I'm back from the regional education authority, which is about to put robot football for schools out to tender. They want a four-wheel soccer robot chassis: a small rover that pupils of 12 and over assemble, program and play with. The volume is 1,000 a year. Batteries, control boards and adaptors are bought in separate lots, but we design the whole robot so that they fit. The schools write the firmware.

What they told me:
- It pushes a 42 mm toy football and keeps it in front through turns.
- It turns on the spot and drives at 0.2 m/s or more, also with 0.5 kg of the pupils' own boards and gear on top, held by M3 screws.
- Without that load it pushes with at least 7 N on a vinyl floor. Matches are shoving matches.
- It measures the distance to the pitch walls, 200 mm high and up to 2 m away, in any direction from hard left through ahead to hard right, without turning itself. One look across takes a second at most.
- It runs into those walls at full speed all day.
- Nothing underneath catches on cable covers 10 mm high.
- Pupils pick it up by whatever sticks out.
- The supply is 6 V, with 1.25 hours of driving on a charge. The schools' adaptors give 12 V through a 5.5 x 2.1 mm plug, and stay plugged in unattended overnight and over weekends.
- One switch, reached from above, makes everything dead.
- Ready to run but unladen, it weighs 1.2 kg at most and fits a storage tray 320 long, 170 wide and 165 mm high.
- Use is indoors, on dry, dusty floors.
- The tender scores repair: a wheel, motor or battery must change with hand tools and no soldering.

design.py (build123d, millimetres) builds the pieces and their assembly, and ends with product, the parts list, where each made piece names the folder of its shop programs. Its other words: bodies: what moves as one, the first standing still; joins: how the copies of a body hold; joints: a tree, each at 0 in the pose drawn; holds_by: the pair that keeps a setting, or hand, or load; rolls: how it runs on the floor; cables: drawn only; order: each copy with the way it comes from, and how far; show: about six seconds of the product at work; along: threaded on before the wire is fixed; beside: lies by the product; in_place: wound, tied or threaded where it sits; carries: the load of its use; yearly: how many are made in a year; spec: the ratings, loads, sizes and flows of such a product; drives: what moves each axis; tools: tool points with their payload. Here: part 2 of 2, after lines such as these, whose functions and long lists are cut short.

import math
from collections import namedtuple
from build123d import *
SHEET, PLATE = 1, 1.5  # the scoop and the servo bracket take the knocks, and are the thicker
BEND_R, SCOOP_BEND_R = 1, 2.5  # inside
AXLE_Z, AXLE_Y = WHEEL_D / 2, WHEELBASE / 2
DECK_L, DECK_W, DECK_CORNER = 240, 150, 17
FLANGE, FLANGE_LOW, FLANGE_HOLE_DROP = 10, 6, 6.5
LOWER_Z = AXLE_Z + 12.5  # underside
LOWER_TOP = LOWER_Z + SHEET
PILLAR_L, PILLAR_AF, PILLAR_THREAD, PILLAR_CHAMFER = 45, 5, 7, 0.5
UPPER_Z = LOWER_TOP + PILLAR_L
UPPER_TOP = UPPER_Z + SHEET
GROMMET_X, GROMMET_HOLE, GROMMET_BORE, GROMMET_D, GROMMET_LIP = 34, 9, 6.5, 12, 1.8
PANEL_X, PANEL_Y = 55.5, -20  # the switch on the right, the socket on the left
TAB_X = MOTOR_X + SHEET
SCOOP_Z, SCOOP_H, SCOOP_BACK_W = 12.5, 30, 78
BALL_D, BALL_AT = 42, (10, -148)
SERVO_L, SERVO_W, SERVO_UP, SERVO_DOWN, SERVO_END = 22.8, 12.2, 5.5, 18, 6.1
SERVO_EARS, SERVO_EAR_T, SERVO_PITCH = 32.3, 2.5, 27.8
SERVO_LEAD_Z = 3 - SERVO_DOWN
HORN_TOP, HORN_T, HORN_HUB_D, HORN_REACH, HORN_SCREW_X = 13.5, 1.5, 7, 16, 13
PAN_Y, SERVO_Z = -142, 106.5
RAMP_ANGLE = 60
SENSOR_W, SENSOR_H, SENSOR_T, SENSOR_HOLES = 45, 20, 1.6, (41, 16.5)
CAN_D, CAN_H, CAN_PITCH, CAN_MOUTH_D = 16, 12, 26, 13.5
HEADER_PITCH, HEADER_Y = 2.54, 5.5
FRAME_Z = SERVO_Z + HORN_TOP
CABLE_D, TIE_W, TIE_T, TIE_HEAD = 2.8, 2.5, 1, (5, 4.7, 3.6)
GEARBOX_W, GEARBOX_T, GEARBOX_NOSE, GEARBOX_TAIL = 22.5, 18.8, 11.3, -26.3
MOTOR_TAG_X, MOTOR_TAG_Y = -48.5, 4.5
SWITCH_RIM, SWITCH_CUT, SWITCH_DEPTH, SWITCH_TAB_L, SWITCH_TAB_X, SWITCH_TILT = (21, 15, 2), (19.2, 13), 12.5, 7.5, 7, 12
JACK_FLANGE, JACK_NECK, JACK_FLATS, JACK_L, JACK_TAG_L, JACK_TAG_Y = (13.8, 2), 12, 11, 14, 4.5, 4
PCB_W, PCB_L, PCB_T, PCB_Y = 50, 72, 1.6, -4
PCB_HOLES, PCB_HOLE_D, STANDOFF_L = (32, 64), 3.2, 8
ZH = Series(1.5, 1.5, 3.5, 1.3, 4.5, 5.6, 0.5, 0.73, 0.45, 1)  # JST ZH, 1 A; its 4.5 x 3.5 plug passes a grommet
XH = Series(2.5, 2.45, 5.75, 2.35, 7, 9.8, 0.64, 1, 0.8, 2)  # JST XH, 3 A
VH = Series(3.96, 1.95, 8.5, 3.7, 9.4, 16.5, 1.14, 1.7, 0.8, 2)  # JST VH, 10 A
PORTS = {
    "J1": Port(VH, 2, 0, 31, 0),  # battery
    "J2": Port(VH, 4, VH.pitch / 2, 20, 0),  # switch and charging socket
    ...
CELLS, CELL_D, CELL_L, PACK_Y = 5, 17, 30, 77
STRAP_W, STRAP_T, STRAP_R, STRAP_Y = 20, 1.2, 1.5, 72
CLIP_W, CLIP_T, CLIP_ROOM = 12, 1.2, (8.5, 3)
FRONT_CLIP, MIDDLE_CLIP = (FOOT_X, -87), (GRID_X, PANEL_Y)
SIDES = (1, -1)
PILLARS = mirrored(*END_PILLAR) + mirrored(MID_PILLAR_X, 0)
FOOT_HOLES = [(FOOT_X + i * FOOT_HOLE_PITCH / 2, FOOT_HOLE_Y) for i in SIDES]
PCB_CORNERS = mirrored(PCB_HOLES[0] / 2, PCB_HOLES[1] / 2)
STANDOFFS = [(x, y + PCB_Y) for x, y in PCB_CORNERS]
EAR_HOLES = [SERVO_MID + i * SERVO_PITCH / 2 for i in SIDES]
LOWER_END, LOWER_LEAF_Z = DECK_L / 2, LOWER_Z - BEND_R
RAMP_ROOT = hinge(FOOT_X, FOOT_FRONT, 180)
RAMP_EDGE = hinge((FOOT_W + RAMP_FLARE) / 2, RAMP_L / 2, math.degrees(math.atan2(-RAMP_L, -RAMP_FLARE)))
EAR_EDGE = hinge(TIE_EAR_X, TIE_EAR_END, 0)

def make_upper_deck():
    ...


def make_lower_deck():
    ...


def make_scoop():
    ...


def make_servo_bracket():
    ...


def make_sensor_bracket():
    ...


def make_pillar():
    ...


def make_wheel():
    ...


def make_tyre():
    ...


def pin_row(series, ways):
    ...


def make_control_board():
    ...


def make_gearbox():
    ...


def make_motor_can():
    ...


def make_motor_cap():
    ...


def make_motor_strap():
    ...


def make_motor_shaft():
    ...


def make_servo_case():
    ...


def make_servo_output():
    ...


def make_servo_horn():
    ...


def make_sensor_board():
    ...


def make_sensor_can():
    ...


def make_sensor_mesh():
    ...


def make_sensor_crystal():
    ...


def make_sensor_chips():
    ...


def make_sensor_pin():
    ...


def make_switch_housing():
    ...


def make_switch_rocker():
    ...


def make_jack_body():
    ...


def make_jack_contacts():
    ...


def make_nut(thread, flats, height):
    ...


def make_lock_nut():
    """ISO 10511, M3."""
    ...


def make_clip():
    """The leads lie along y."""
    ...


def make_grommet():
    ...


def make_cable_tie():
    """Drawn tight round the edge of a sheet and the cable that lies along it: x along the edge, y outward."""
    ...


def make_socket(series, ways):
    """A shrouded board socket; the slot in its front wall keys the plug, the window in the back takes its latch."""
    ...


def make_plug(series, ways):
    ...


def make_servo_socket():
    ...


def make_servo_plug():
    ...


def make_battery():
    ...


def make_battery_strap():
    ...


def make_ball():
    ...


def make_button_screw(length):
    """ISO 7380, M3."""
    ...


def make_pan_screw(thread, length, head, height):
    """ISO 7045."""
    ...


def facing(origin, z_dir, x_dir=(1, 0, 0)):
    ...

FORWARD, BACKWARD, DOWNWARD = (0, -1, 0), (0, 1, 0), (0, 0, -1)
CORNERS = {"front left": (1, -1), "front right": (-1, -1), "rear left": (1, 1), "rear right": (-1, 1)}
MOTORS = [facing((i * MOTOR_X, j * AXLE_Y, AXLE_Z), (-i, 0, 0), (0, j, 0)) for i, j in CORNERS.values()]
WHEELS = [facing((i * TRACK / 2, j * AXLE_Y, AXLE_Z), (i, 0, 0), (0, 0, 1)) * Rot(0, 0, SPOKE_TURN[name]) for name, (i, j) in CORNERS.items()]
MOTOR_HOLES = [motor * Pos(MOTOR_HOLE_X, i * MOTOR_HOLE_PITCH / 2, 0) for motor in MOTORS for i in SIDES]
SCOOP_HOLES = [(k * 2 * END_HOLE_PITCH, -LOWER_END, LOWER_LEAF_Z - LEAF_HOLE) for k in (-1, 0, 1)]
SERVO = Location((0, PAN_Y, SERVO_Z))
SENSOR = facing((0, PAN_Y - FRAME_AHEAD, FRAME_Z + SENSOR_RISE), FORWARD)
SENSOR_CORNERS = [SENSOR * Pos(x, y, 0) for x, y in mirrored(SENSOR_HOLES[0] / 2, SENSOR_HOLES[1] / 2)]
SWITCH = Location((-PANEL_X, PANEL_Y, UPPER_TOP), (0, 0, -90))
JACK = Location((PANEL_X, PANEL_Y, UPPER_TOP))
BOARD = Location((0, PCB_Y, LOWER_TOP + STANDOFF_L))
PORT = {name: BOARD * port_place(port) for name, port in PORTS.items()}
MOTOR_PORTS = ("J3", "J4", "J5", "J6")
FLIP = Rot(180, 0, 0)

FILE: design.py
RAMP = Pos(0, 0, UPPER_TOP) * RAMP_ROOT * Pos(0, 0, BEND_R + PLATE) * Rot(RAMP_ANGLE, 0, 0) * Pos(0, 0, -BEND_R - PLATE)
HEAD_TIE = Pos(0, PAN_Y, FRAME_Z + SHEET / 2) * EAR_EDGE
RAMP_TIE = RAMP * Pos(0, 0, PLATE / 2) * RAMP_EDGE * Rot(0, 180, 0)

if __name__ == "__main__":
    pillar, wheel, tyre = make_pillar(), make_wheel(), make_tyre()
    grommet, clip, tie = make_grommet(), make_clip(), make_cable_tie()
    gearbox, motor_can, motor_cap, motor_strap, motor_shaft = make_gearbox(), make_motor_can(), make_motor_cap(), make_motor_strap(), make_motor_shaft()
    can, mesh, pin = make_sensor_can(), make_sensor_mesh(), make_sensor_pin()
    short_screw, screw, bolt, long_screw = (make_button_screw(length) for length in (5, 6, 8, 25))
    servo_screw, sensor_screw = make_pan_screw(2, 12, 4, 1.6), make_pan_screw(1.6, 5, 3.2, 1.3)
    nut, servo_nut, sensor_nut, standoff = make_lock_nut(), make_nut(2, 4, 1.6), make_nut(1.6, 3.2, 1.3), make_nut(3, 5.5, STANDOFF_L)
    motor_socket, motor_plug = make_socket(ZH, 2), make_plug(ZH, 2)
    assembly = Compound(children=[
        Location((0, 0, LOWER_Z)) * make_lower_deck(),  # Lower deck-1
        Location((0, 0, UPPER_Z)) * make_upper_deck(),  # Upper deck-1
        *[Location((x, y, LOWER_TOP), (0, 0, 30)) * pillar for x, y in PILLARS],  # Pillar
        *[Location((x, y, LOWER_Z)) * FLIP * screw for x, y in PILLARS],  # Lower pillar screw
        *[Location((x, y, UPPER_TOP)) * screw for x, y in PILLARS],  # Upper pillar screw
        *[Location((i * GROMMET_X, 0, LOWER_Z)) * grommet for i in SIDES],  # Lower grommet
        *[Location((i * GROMMET_X, 0, UPPER_Z)) * grommet for i in SIDES],  # Upper grommet
        *[Location((*at, UPPER_Z), (0, 0, turn)) * clip for at, turn in ((FRONT_CLIP, 0), (MIDDLE_CLIP, 90))],  # Cable clip
        *[place * gearbox for place in MOTORS],  # Gearbox
        *[place * motor_can for place in MOTORS],  # Motor can
        *[place * motor_cap for place in MOTORS],  # Motor cap
        *[place * motor_strap for place in MOTORS],  # Motor strap
        *[place * Rot(0, 0, 90) * motor_shaft for place in MOTORS],  # Motor shaft
        *[place * Pos(0, 0, -SHEET) * FLIP * long_screw for place in MOTOR_HOLES],  # Motor screw
        *[place * Pos(0, 0, GEARBOX_T) * nut for place in MOTOR_HOLES],  # Motor nut
        *[place * wheel for place in WHEELS],  # Wheel
        *[place * tyre for place in WHEELS],  # Tyre
        facing((0, -LOWER_END, SCOOP_Z), FORWARD) * make_scoop(),  # Scoop-1
        *[facing(hole, FORWARD) * Pos(0, 0, PLATE) * bolt for hole in SCOOP_HOLES],  # Scoop screw
        *[facing(hole, BACKWARD) * Pos(0, 0, SHEET) * nut for hole in SCOOP_HOLES],  # Scoop nut
        Location((0, 0, UPPER_TOP)) * make_servo_bracket(),  # Servo bracket-1
        *[Location((x, y, UPPER_TOP + PLATE)) * bolt for x, y in FOOT_HOLES],  # Bracket screw
        *[Location((x, y, UPPER_Z)) * FLIP * nut for x, y in FOOT_HOLES],  # Bracket nut
        SERVO * make_servo_case(),  # Servo case-1
        SERVO * make_servo_output(),  # Servo output-1
        SERVO * make_servo_horn(),  # Servo horn-1
        SERVO * Pos(0, 0, HORN_TOP) * make_pan_screw(2, 4, 4, 1.6),  # Horn screw-1
        *[SERVO * Pos(x, 0, SERVO_EAR_T + PLATE) * servo_screw for x in EAR_HOLES],  # Servo screw
        *[SERVO * Pos(x, 0, 0) * Rot(180, 0, 30) * servo_nut for x in EAR_HOLES],  # Servo nut
        Location((0, PAN_Y, FRAME_Z)) * make_sensor_bracket(),  # Sensor bracket-1
        *[Location((i * HORN_SCREW_X, PAN_Y, FRAME_Z + SHEET)) * sensor_screw for i in SIDES],  # Arm screw
        *[Location((i * HORN_SCREW_X, PAN_Y, FRAME_Z - HORN_T)) * FLIP * sensor_nut for i in SIDES],  # Arm nut
        SENSOR * make_sensor_board(),  # Sensor board-1
        *[SENSOR * Pos(i * CAN_PITCH / 2, 0, 0) * can for i in SIDES],  # Sensor can
        *[SENSOR * Pos(i * CAN_PITCH / 2, 0, 0) * mesh for i in SIDES],  # Sensor mesh
        SENSOR * make_sensor_crystal(),  # Sensor crystal-1
        SENSOR * make_sensor_chips(),  # Sensor chips-1
        *[SENSOR * Pos((k - 1.5) * HEADER_PITCH, 0, 0) * pin for k in range(4)],  # Sensor pin
        *[place * Pos(0, 0, SHEET) * sensor_screw for place in SENSOR_CORNERS],  # Sensor screw
        *[place * Pos(0, 0, -SENSOR_T) * FLIP * sensor_nut for place in SENSOR_CORNERS],  # Sensor nut
        *[place * tie for place in (HEAD_TIE, RAMP_TIE)],  # Cable tie
        SWITCH * make_switch_housing(),  # Switch housing-1
        SWITCH * Location((0, 0, SWITCH_RIM[2] / 2), (0, -SWITCH_TILT, 0)) * make_switch_rocker(),  # Switch rocker-1
        JACK * make_jack_body(),  # DC socket-1
        JACK * make_jack_contacts(),  # DC socket contacts-1
        JACK * Pos(0, 0, -SHEET) * FLIP * make_nut(JACK_NECK, 14, 3),  # DC socket nut-1
        BOARD * make_control_board(),  # Control board-1
        *[Location((x, y, LOWER_TOP)) * standoff for x, y in STANDOFFS],  # Standoff
        *[Location((x, y, LOWER_Z)) * FLIP * short_screw for x, y in STANDOFFS],  # Standoff screw
        *[BOARD * Pos(x, y, PCB_T) * short_screw for x, y in PCB_CORNERS],  # Board screw
        PORT["J1"] * make_socket(VH, 2),  # Battery socket-1
        PORT["J1"] * make_plug(VH, 2),  # Battery plug-1
        PORT["J2"] * make_socket(VH, 4),  # Harness socket-1
        PORT["J2"] * make_plug(VH, 4),  # Harness plug-1
        *[PORT[name] * motor_socket for name in MOTOR_PORTS],  # Motor socket
        *[PORT[name] * motor_plug for name in MOTOR_PORTS],  # Motor plug
        PORT["J7"] * make_servo_socket(),  # Servo socket-1
        PORT["J7"] * make_servo_plug(),  # Servo plug-1
        PORT["J8"] * make_socket(XH, 4),  # Sensor socket-1
        PORT["J8"] * make_plug(XH, 4),  # Sensor plug-1
        Location((0, PACK_Y, LOWER_TOP + CELL_D / 2)) * make_battery(),  # Battery-1
        Location((0, STRAP_Y, LOWER_Z)) * make_battery_strap(),  # Battery strap-1
        Location((*BALL_AT, BALL_D / 2)) * make_ball(),  # Ball-1
    ])


# ---------------------------------------------------------------- the product


def copies(name, count):
    return [f"{name}-{k + 1}" for k in range(count)]


def made(folder, material, finish, **more):
    return {"folder": folder, "material": material, "finish": finish, **more}


def bought(name, material, finish, grams, **more):
    return {"bought": name, "material": material, "finish": finish, "grams": grams, **more}


def fastener(name):
    return {"bought": name, "finish": "zinc steel"}


def thread(male, diameter, pitch, start, end):
    return {"male": male, "d": diameter, "pitch": pitch, "from": [0, 0, start], "to": [0, 0, end]}


def put(names, way, travel):
    return {"put": names, "from": list(way), "travel": travel}


GREY, BLACK = "#9ea6c4 paint", "black paint"
GEARMOTOR = "BO geared DC motor, straight, 120:1, 3-6 V, 80 rpm, 0.17 N m and 1 A stalled, double shaft"
MICRO_SERVO = "hobby servo MG90S 13 g, metal gears, 4.8-6 V, 0.18 N m"
RANGER = "ultrasonic sensor module HC-SR04, 5 V 15 mA"
ROCKER = "red rocker switch KCD1, snap-in, on-off, 6 A"
BARREL = "DC charging socket 5.5 x 2.1 with thin M12 nut, 24 V 1 A"
CONNECTORS = {"Battery": ("VH", 2, 10), "Harness": ("VH", 4, 10), "Motor": ("ZH", 2, 1), "Sensor": ("XH", 4, 3)}

# Electrics. The kit is sold without battery, adaptor and board, and the controller's firmware is left to its buyer
# Pack rail, 5 to 7.2 V: NiMH pack with its own PTC -> J1 -> 5 A fuse -> J2.1 -> rocker switch -> J2.2; 0.5 mm2 wire, 10 A plugs.
#   It gives 1.2 A running. With every axis stalled, a full pack gives 4.6 A, and a part-used one, 5.5 V behind 0.17 ohm, still holds 4.85 V.
# 5 V rail, 1 A: step-down converter U4, which loses 0.1 V at full duty; it feeds the servo, the sensor and the ATtiny1616 controller U1.
# Motors: one MOSFET H-bridge a side, with dead time in its gate circuits. Left: gate driver U2 -> J3 front, J5 rear. Right: U3 -> J4 front, J6 rear. Two 0.13 mm2 leads each.
#   Both shafts of a side point the same way, so every motor has its own plus tag on pin 1, and pin 1 on its bridge's leg A: front and rear turn together.
#   A PTC at each socket holds 0.35 A and trips at 0.75 A, which a stalled motor passes. U1 reads each side's shunt, and the pack, to keep the motors' mean voltage to 6 V.
# Servo: J7 with ground, 5 V (0.8 A stalled) and the pulse; its own lead and plug reach it in 130 mm. Sensor: J8 with 5 V (15 mA), trigger, echo and ground.
# Stop: the rocker cuts the pack rail ahead of every load. The wheels have no brakes or encoders.
# Charging: 12 V adaptor -> DC socket's pin -> J2.4 -> current source Q1 -> diode -> fuse -> pack; the sleeve goes to J2.3.
#   Timer U5, fed by the adaptor alone, shuts Q1 off 17 hours after the adaptor is plugged in.
# Every lead is soldered to its part and crimped into its plug on the bench. Only the motors' plugs pass a grommet; the top comes away once J2, J7 and J8 are pulled.
POWER_WIRE, MOTOR_WIRE, SIGNAL_WIRE, CORE_WIRE = 1.6, 1.1, 1, 0.9
CLIP_Z = UPPER_Z - CLIP_T - CLIP_ROOM[1] / 2
UNDER_FLANGE = UPPER_TOP - FLANGE_LOW - CABLE_D - 1
UPWARD, LEFTWARD, RIGHTWARD = (0, 0, 1), (1, 0, 0), (-1, 0, 0)


def wire(diameter, colour, points):
    """points: (place, direction) on the chassis, or (body, place, direction)."""
    through = [point if len(point) == 3 else ("chassis", *point) for point in points]
    return {"d": diameter, "finish": f"{colour} plastic", "through": [[body, [round(v, 2) for v in at], [round(v, 2) for v in way]] for body, at, way in through]}


def plug_top(name, pin):
    port = PORTS[name]
    return (PORT[name] * Pos(pin_row(port.series, port.ways)[pin], 0, port.series.mated)).position


def bend_down(end, heading, radius):
    """A quarter turn from a level heading down to this point."""
    return [(end + (Vector(UPWARD) - Vector(heading).normalized()) * radius, heading), (end, DOWNWARD)]


def through_front_clip(offset):
    return [((FRONT_CLIP[0] + offset, FRONT_CLIP[1] - j * CLIP_W / 4, CLIP_Z), BACKWARD) for j in SIDES]


def motor_lead(motor, i, j, name, pin):
    """Red from the motor's plus tag, which is on its own +y, to pin 1; black from the other to pin 2. Both rise through that side's grommet."""
    tag = (motor * Pos(MOTOR_TAG_X, SIDES[pin] * MOTOR_TAG_Y, GEARBOX_T - 0.5)).position
    x, y, end = i * GROMMET_X, j * (1.5 - pin) * MOTOR_WIRE, plug_top(name, pin)
    points = [(tag, (0, -j, 0)), ((tag.X, y + 6 * j, tag.Z), (0, -j, 0)), ((x - 5 * i, y, tag.Z), (i, 0, 0)), ((x, y, LOWER_Z - 3), UPWARD), ((x, y, end.Z), UPWARD)]
    return wire(MOTOR_WIRE, ("red", "black")[pin], points + bend_down(end, (-i, 0.3 * j, 0), 6))


def battery_lead(pin, colour):
    end = plug_top("J1", pin)
    return wire(POWER_WIRE, colour, [((end.X, PACK_Y - CELL_D, LOWER_TOP + CELL_D), (0, -1, 0.3)), *bend_down(end, FORWARD, 7)])


def switch_lead(pin, tab_y):
    z = UPPER_TOP - SWITCH_DEPTH - SWITCH_TAB_L + 2
    points = [((2 - PANEL_X, tab_y, z), LEFTWARD), ((4 * pin - 22, -12 - 4 * pin, z - 2), (1, 0.8, 0))]
    return wire(POWER_WIRE, "red", points + bend_down(plug_top("J2", pin), (0.4, 1, 0), 7))


def socket_lead(pin, colour, tag_y):
    x, y, end = MIDDLE_CLIP[0], MIDDLE_CLIP[1] + 1 + tag_y / 2, plug_top("J2", pin)
    z = UPPER_TOP - JACK_L - JACK_TAG_L / 2
    points = [
        *[((PANEL_X - run, PANEL_Y + tag_y, z), RIGHTWARD) for run in (0, JACK_NECK / 2)], *[((x + i * CLIP_W / 4, y, CLIP_Z), RIGHTWARD) for i in SIDES],
        ((end.X, y + x - CLIP_W / 4 - end.X, CLIP_Z - 2), (0, 1, -0.2)),
    ]
    return wire(POWER_WIRE, colour, points + bend_down(end, BACKWARD, 10))


def servo_lead(pin, colour):
    k = (1 - pin) * SIGNAL_WIRE
    points = [((SERVO_END, PAN_Y - k, SERVO_Z + SERVO_LEAD_Z), LEFTWARD), ((13 + k, PAN_Y + 7, 88.5), (0, 1, -0.5)), ((10 + k, -DECK_L / 2, UNDER_FLANGE), (-0.3, 1, 0))]
    return wire(SIGNAL_WIRE, colour, points + through_front_clip(2 + k) + bend_down(plug_top("J7", pin), BACKWARD, 10))


def in_tie(tie, along):
    """The cable's centre and heading, this far past a tie."""
    return (tie * Pos(-along, CABLE_D / 2)).position, -Plane(tie).x_dir


SHEATH_START = in_tie(HEAD_TIE, -5)[0]
SHEATH_END = (PORT["J8"] * Pos(0, 0, XH.mated + 10)).position


def sensor_cable():
    """Four cores in a soft sheath. It flexes only in the loop between its two ties, 87 mm long where the ends of the sweep need 60."""
    loop = [((-28, -122, 119), (-1, 1, -0.1)), ((-47, -128, 118), FORWARD), ((-33, -139, 115), (1, 0.15, -0.4))]
    points = [("head", *in_tie(HEAD_TIE, along)) for along in (-5, 2)] + loop + [in_tie(RAMP_TIE, along) for along in (-2, 2)]
    points += [((-17.5, -122.5, UPPER_Z - 1), DOWNWARD), ((-15, -112, UNDER_FLANGE - 2), (0.3, 1, 0))]
    return wire(CABLE_D, "black", points + through_front_clip(-2) + bend_down(SHEATH_END, BACKWARD, 10))


def sensor_core_ends(pin, colour):
    """A core where it leaves the sheath: up to the back of the sensor's header, whose pins stay bare, and down to its plug."""
    k, side = 1.5 - pin, SIDES[pin % 2] * CORE_WIRE / 2
    header = (SENSOR * Pos(k * HEADER_PITCH, HEADER_Y, -SENSOR_T - HEADER_PITCH / 2)).position
    mouth = SHEATH_START + Vector(0, side, math.copysign(CORE_WIRE / 2, -k))
    upper = [(header, BACKWARD), ((2 + k, mouth.Y - 2, mouth.Z + 8), (0, 0.4, -1)), (mouth, RIGHTWARD)]
    lower = [(SHEATH_END + Vector(math.copysign(CORE_WIRE / 2, -k), side, 0), DOWNWARD), (plug_top("J8", pin), DOWNWARD)]
    return [wire(CORE_WIRE, colour, [("head", *point) for point in upper]), wire(CORE_WIRE, colour, lower)]


def motor_steps(n, i):
    unit = [f"{name}-{n}" for name in ("Gearbox", "Motor can", "Motor cap", "Motor strap", "Motor shaft")]
    return [
        put(unit, DOWNWARD, 40),
        put([f"Motor screw-{2 * n - 1}", f"Motor screw-{2 * n}"], (i, 0, 0), 40),  # driven from outside through the empty wheel cut-out
        put([f"Motor nut-{2 * n - 1}", f"Motor nut-{2 * n}"], (-i, 0, 0), 10),  # held from below
    ]


def wheel_steps(n, i):
    return [{"group": f"wheel {n}", "steps": [{"put": [f"Wheel-{n}"]}, put([f"Tyre-{n}"], (i, 0, 0), 40)]}, put([f"@wheel {n}"], (i, 0, 0), 45)]


DRIVES = [(n + 1, f"{name} wheel", i, j) for n, (name, (i, j)) in enumerate(CORNERS.items())]
SENSOR_UNIT = ["Sensor board-1", *copies("Sensor can", 2), *copies("Sensor mesh", 2), "Sensor crystal-1", "Sensor chips-1", *copies("Sensor pin", 4)]
SOCKETS = ["Battery socket-1", "Harness socket-1", *copies("Motor socket", 4), "Servo socket-1", "Sensor socket-1"]
PLUGS = [name.replace("socket", "plug") for name in SOCKETS]
PLUG_LIFT = 9  # a plug comes in between the decks, this far above its place

product = {
    "name": "Four-wheel-drive soccer rover",
    "yearly": 1000,
    "pieces": {
        "Lower deck": made("lower_deck", "steel HC340LA", GREY),
        "Upper deck": made("upper_deck", "steel DC01", GREY),
        "Scoop": made("scoop", "structural steel S355", GREY),
        "Servo bracket": made("servo_bracket", "steel DC01", BLACK),
        "Sensor bracket": made("sensor_bracket", "steel DC01", BLACK),
        "Pillar": made("pillar", "aluminium 6061-T6", "aluminium", threads=[thread(False, 3, 0.5, 0, PILLAR_THREAD), thread(False, 3, 0.5, PILLAR_L, PILLAR_L - PILLAR_THREAD)]),
        "Wheel": made("wheel", "ABS", "black plastic"),
        "Tyre": made("tyre", "rubber NR", "black rubber"),
        "Control board": made("control_board", "FR4", "green plastic"),
        "Gearbox": bought(GEARMOTOR, "abs", "yellow plastic", 11),
        "Motor can": bought(GEARMOTOR, "zinc steel", "zinc steel", 15.5),
        "Motor cap": bought(GEARMOTOR, "nylon", "black plastic", 1.5),
        "Motor strap": bought(GEARMOTOR, "pc", "clear", 0.4, flexible=True),
        "Motor shaft": bought(GEARMOTOR, "nylon", "white plastic", 1),
        "Servo case": bought(MICRO_SERVO, "pa6, glass-filled", "black plastic", 12.3),
        "Servo output": bought(MICRO_SERVO, "brass", "brass", 0.7, threads=[thread(False, 2, 0.4, HORN_TOP - 1, HORN_TOP - 5.5)]),
        "Servo horn": bought(MICRO_SERVO, "pom", "black plastic", 0.4),
        "Sensor board": bought(RANGER, "FR4", "#2f3f9f plastic", 3),
        "Sensor can": bought(RANGER, "aluminium", "aluminium", 2),
        "Sensor mesh": bought(RANGER, "steel", "dark grey paint", 0.1),
        "Sensor crystal": bought(RANGER, "steel", "nickel", 0.5),
        "Sensor chips": bought(RANGER, "epoxy", "black plastic", 0.6),
        "Sensor pin": bought(RANGER, "brass", "nickel", 0.05),
        "Switch housing": bought(ROCKER, "pa66", "black plastic", 2.8),
        "Switch rocker": bought(ROCKER, "pa66", "#d01820 plastic", 0.9),
        "DC socket": bought(BARREL, "pa6, glass-filled", "black plastic", 2, threads=[thread(True, JACK_NECK, 1, -JACK_L, 0)]),
        "DC socket contacts": bought(BARREL, "brass, nickel-plated", "nickel", 0.4),
        "DC socket nut": bought(BARREL, "brass, nickel-plated", "nickel", 1.5, threads=[thread(False, JACK_NECK, 1, 0, 3)]),
        **{f"{deck} grommet": bought("rubber grommet for a 9 mm hole, 9 x 6.5, 1 mm panel", "rubber", "black rubber", 0.4) for deck in ("Lower", "Upper")},
        "Cable tie": bought("black miniature cable tie, 2.5 wide, nylon", "pa66", "black plastic", 0.1),
        "Cable clip": bought("self-adhesive nylon cable clip, 12 x 12", "pa66", "black plastic", 0.3),
        "Battery": bought("NiMH battery pack 6 V 1600 mAh, five 2/3 A cells with a 4.2 A PTC strap, 85 x 30 x 17, leads", "steel", "dark grey plastic", 112),
        "Battery strap": bought("non-slip hook-and-loop battery strap 20 x 150", "fabric", "black fabric", 2, flexible=True),
        "Standoff": bought("brass spacer M3 x 8, hexagon 5.5, tapped through", "brass", "brass", 1.3, threads=[thread(False, 3, 0.5, 0, STANDOFF_L)]),
        **{f"{use} socket": bought(f"JST {series} {ways}-way board socket, {amps} A", "pa66", "white plastic", 0.2 * ways) for use, (series, ways, amps) in CONNECTORS.items()},
        **{f"{use} plug": bought(f"JST {series} {ways}-way crimp plug, {amps} A", "pa66", "white plastic", 0.2 * ways) for use, (series, ways, amps) in CONNECTORS.items()},
        "Servo socket": bought("shrouded pin header, 3-way, 2.54 pitch, keyed for a JR plug, 3 A", "pa66", "black plastic", 0.5),
        "Servo plug": bought("JR servo plug, 3-way, 3 A, as it comes on the servo's lead", "pa66", "black plastic", 0.4),
        # Screws without a nylon-insert nut are set with a drop of thread lock
        **{name: fastener("ISO7380 M3x6") for name in ("Lower pillar screw", "Upper pillar screw")},
        **{name: fastener("ISO7380 M3x8") for name in ("Scoop screw", "Bracket screw")},
        **{name: fastener("ISO7380 M3x5") for name in ("Standoff screw", "Board screw")},
        **{name: fastener("ISO10511 M3") for name in ("Motor nut", "Scoop nut", "Bracket nut")},
        "Motor screw": fastener("ISO7380 M3x25"),
        "Servo screw": fastener("ISO7045 M2x12"),
        "Servo nut": fastener("ISO4032 M2"),
        "Horn screw": fastener("ISO7045 M2x4"),
        **{name: fastener("ISO7045 M1.6x5") for name in ("Arm screw", "Sensor screw")},
        **{name: fastener("ISO4032 M1.6") for name in ("Arm nut", "Sensor nut")},
        "Ball": bought("toy football, 42 mm, hollow", "pp", "white plastic", 6, prop=True),
    },
    "bodies": {
        "chassis": ["Lower deck-1"],
        **{name: [f"Motor shaft-{n}", f"Wheel-{n}", f"Tyre-{n}"] for n, name, i, j in DRIVES},
        "head": ["Servo output-1", "Servo horn-1", "Horn screw-1", "Sensor bracket-1", *copies("Arm screw", 2), *copies("Arm nut", 2), *SENSOR_UNIT, *copies("Sensor screw", 4), *copies("Sensor nut", 4), "Cable tie-1"],
        "rocker": ["Switch rocker-1"],
    },
    "joins": [
        *[[f"Wheel-{n}", f"Motor shaft-{n}", "press"] for n, *_ in DRIVES],
        *[[f"Tyre-{n}", f"Wheel-{n}", "press"] for n, *_ in DRIVES],  # stretched over the rim
        *[[name, "Control board-1", "solder"] for name in SOCKETS],
        *[[plug, socket, "press" if plug == "Servo plug-1" else "snap"] for plug, socket in zip(PLUGS, SOCKETS)],  # a servo plug holds by the grip of its contacts
        ["Switch housing-1", "Upper deck-1", "snap"],
        *[[name, "Upper deck-1", "glue"] for name in copies("Cable clip", 2)],
        ["Cable tie-1", "Sensor bracket-1", "tie"],
        ["Cable tie-2", "Servo bracket-1", "tie"],
        ["Battery strap-1", "Battery-1", "tie"],  # closed by hook and loop
        ["Battery strap-1", "Lower deck-1", "tie"],
    ],
    "joints": [
        *[{"name": name, "type": "hinge", "on": "chassis", "moves": name, "at": [i * TAB_X, j * AXLE_Y, AXLE_Z], "axis": [1, 0, 0]} for n, name, i, j in DRIVES],
        {"name": "pan", "type": "hinge", "on": "chassis", "moves": "head", "at": [0, PAN_Y, FRAME_Z], "axis": [0, 0, 1], "range": [-90, 90]},
        {
            "name": "power", "type": "hinge", "on": "chassis", "moves": "rocker", "at": [-PANEL_X, PANEL_Y, UPPER_TOP + SWITCH_RIM[2] / 2], "axis": [1, 0, 0],
            "range": [0, 2 * SWITCH_TILT], "holds_by": ["Switch rocker-1", "Switch housing-1"],
        },
    ],
    "drives": [
        *[{"joint": name, "by": [f"Gearbox-{n}", f"Motor shaft-{n}"], "rated": 0.04, "peak": 0.15, "speed": 480} for n, name, i, j in DRIVES],
        {"joint": "pan", "by": ["Servo case-1", "Servo output-1"], "rated": 0.06, "peak": 0.18, "speed": 600},
    ],
    "tools": [{"on": "Upper deck-1", "at": [0, 0, UPPER_TOP], "payload_kg": 0.5}],
    "carries": [{"on": ["Upper deck-1"], "newtons": 5}],
    "rolls": {"along": list(FORWARD), "wheels": [[name, f"Tyre-{n}"] for n, name, i, j in DRIVES]},
    "beside": ["Ball-1"],
    "cables": [
        *[motor_lead(motor, *corner, name, pin) for motor, corner, name in zip(MOTORS, CORNERS.values(), MOTOR_PORTS) for pin in (0, 1)],
        battery_lead(0, "red"),
        battery_lead(1, "black"),
        switch_lead(0, PANEL_Y),
        switch_lead(1, PANEL_Y - SWITCH_TAB_X),
        socket_lead(2, "black", -JACK_TAG_Y),
        socket_lead(3, "red", 0),
        *[servo_lead(pin, colour) for pin, colour in enumerate(("brown", "red", "orange"))],
        sensor_cable(),
        *[core for pin, colour in enumerate(("red", "grey", "white", "black")) for core in sensor_core_ends(pin, colour)],
    ],
    "order": [
        {"put": ["Lower deck-1"]},
        put(copies("Lower grommet", 2), UPWARD, 15),
        put(copies("Pillar", 6), UPWARD, 20),
        put(copies("Lower pillar screw", 6), DOWNWARD, 35),
        put(copies("Standoff", 4), UPWARD, 20),
        put(copies("Standoff screw", 4), DOWNWARD, 35),
        *[step for n, name, i, j in DRIVES for step in motor_steps(n, i)],
        {"group": "controller", "steps": [{"put": ["Control board-1"]}, put(SOCKETS, UPWARD, 15)]},
        put(["@controller"], UPWARD, 45),
        put(copies("Board screw", 4), UPWARD, 25),
        put(copies("Motor plug", 4), UPWARD, 20),
        put(["Scoop-1"], FORWARD, 30),
        put(copies("Scoop screw", 3), FORWARD, 20),
        put(copies("Scoop nut", 3), BACKWARD, 10),
        {
            "group": "top",
            "steps": [
                {"put": ["Upper deck-1"]},
                put(copies("Upper grommet", 2), UPWARD, 15),
                put(copies("Cable clip", 2), DOWNWARD, 15),
                put(["Switch housing-1", "Switch rocker-1"], UPWARD, 30),
                put(["DC socket-1", "DC socket contacts-1"], UPWARD, 30),
                put(["DC socket nut-1"], DOWNWARD, 25),
                put(["Servo bracket-1"], UPWARD, 20),
                put(copies("Bracket screw", 2), UPWARD, 25),
                put(copies("Bracket nut", 2), DOWNWARD, 15),
                put(["Servo case-1", "Servo output-1"], DOWNWARD, 35),
                put(copies("Servo screw", 2), UPWARD, 20),
                put(copies("Servo nut", 2), DOWNWARD, 25),
            ],
        },
        put(["@top"], UPWARD, 40),
        put(copies("Upper pillar screw", 6), UPWARD, 20),
        {"group": "mount", "steps": [{"put": ["Servo horn-1"]}, put(["Sensor bracket-1"], UPWARD, 15), put(copies("Arm screw", 2), UPWARD, 30), put(copies("Arm nut", 2), DOWNWARD, 10)]},
        put(["@mount"], UPWARD, 15),
        put(["Horn screw-1"], UPWARD, 30),
        put(SENSOR_UNIT, BACKWARD, 25),
        put(copies("Sensor screw", 4), FORWARD, 20),
        put(copies("Sensor nut", 4), BACKWARD, 12),
        {"put": copies("Cable tie", 2), "in_place": "tied"},
        {"put": ["Servo plug-1", "Sensor plug-1"], "path": [[0, 0, PLUG_LIFT], [0, -DECK_L / 2, 0]]},
        {"put": ["Harness plug-1"], "path": [[0, 0, PLUG_LIFT], [-DECK_W * 0.6, 0, 0]]},
        *[step for n, name, i, j in DRIVES for step in wheel_steps(n, i)],
        put(["Battery-1"], BACKWARD, 90),
        {"put": ["Battery strap-1"], "in_place": "tied"},
        {"put": ["Battery plug-1"], "path": [[0, 0, PLUG_LIFT], [0, DECK_L / 2, 0]]},
        put(["Ball-1"], FORWARD, 50),
    ],
    "show": [
        {"move": {"power": 2 * SWITCH_TILT}, "seconds": 0.4},
        {"move": {"pan": 90}, "seconds": 0.6},
        {"move": {"pan": -90}, "seconds": 1.1},
        {"move": {"pan": 0}, "seconds": 0.6},
        {"move": {"roll": 150, "pan": 40}, "seconds": 1.6},
        {"move": {"roll": 300, "pan": 0}, "seconds": 1.6},
    ],
    "spec": {"grams": 1060, "size": [150, 297, 149], "volts": 6, "run_hours": 1.25},
}
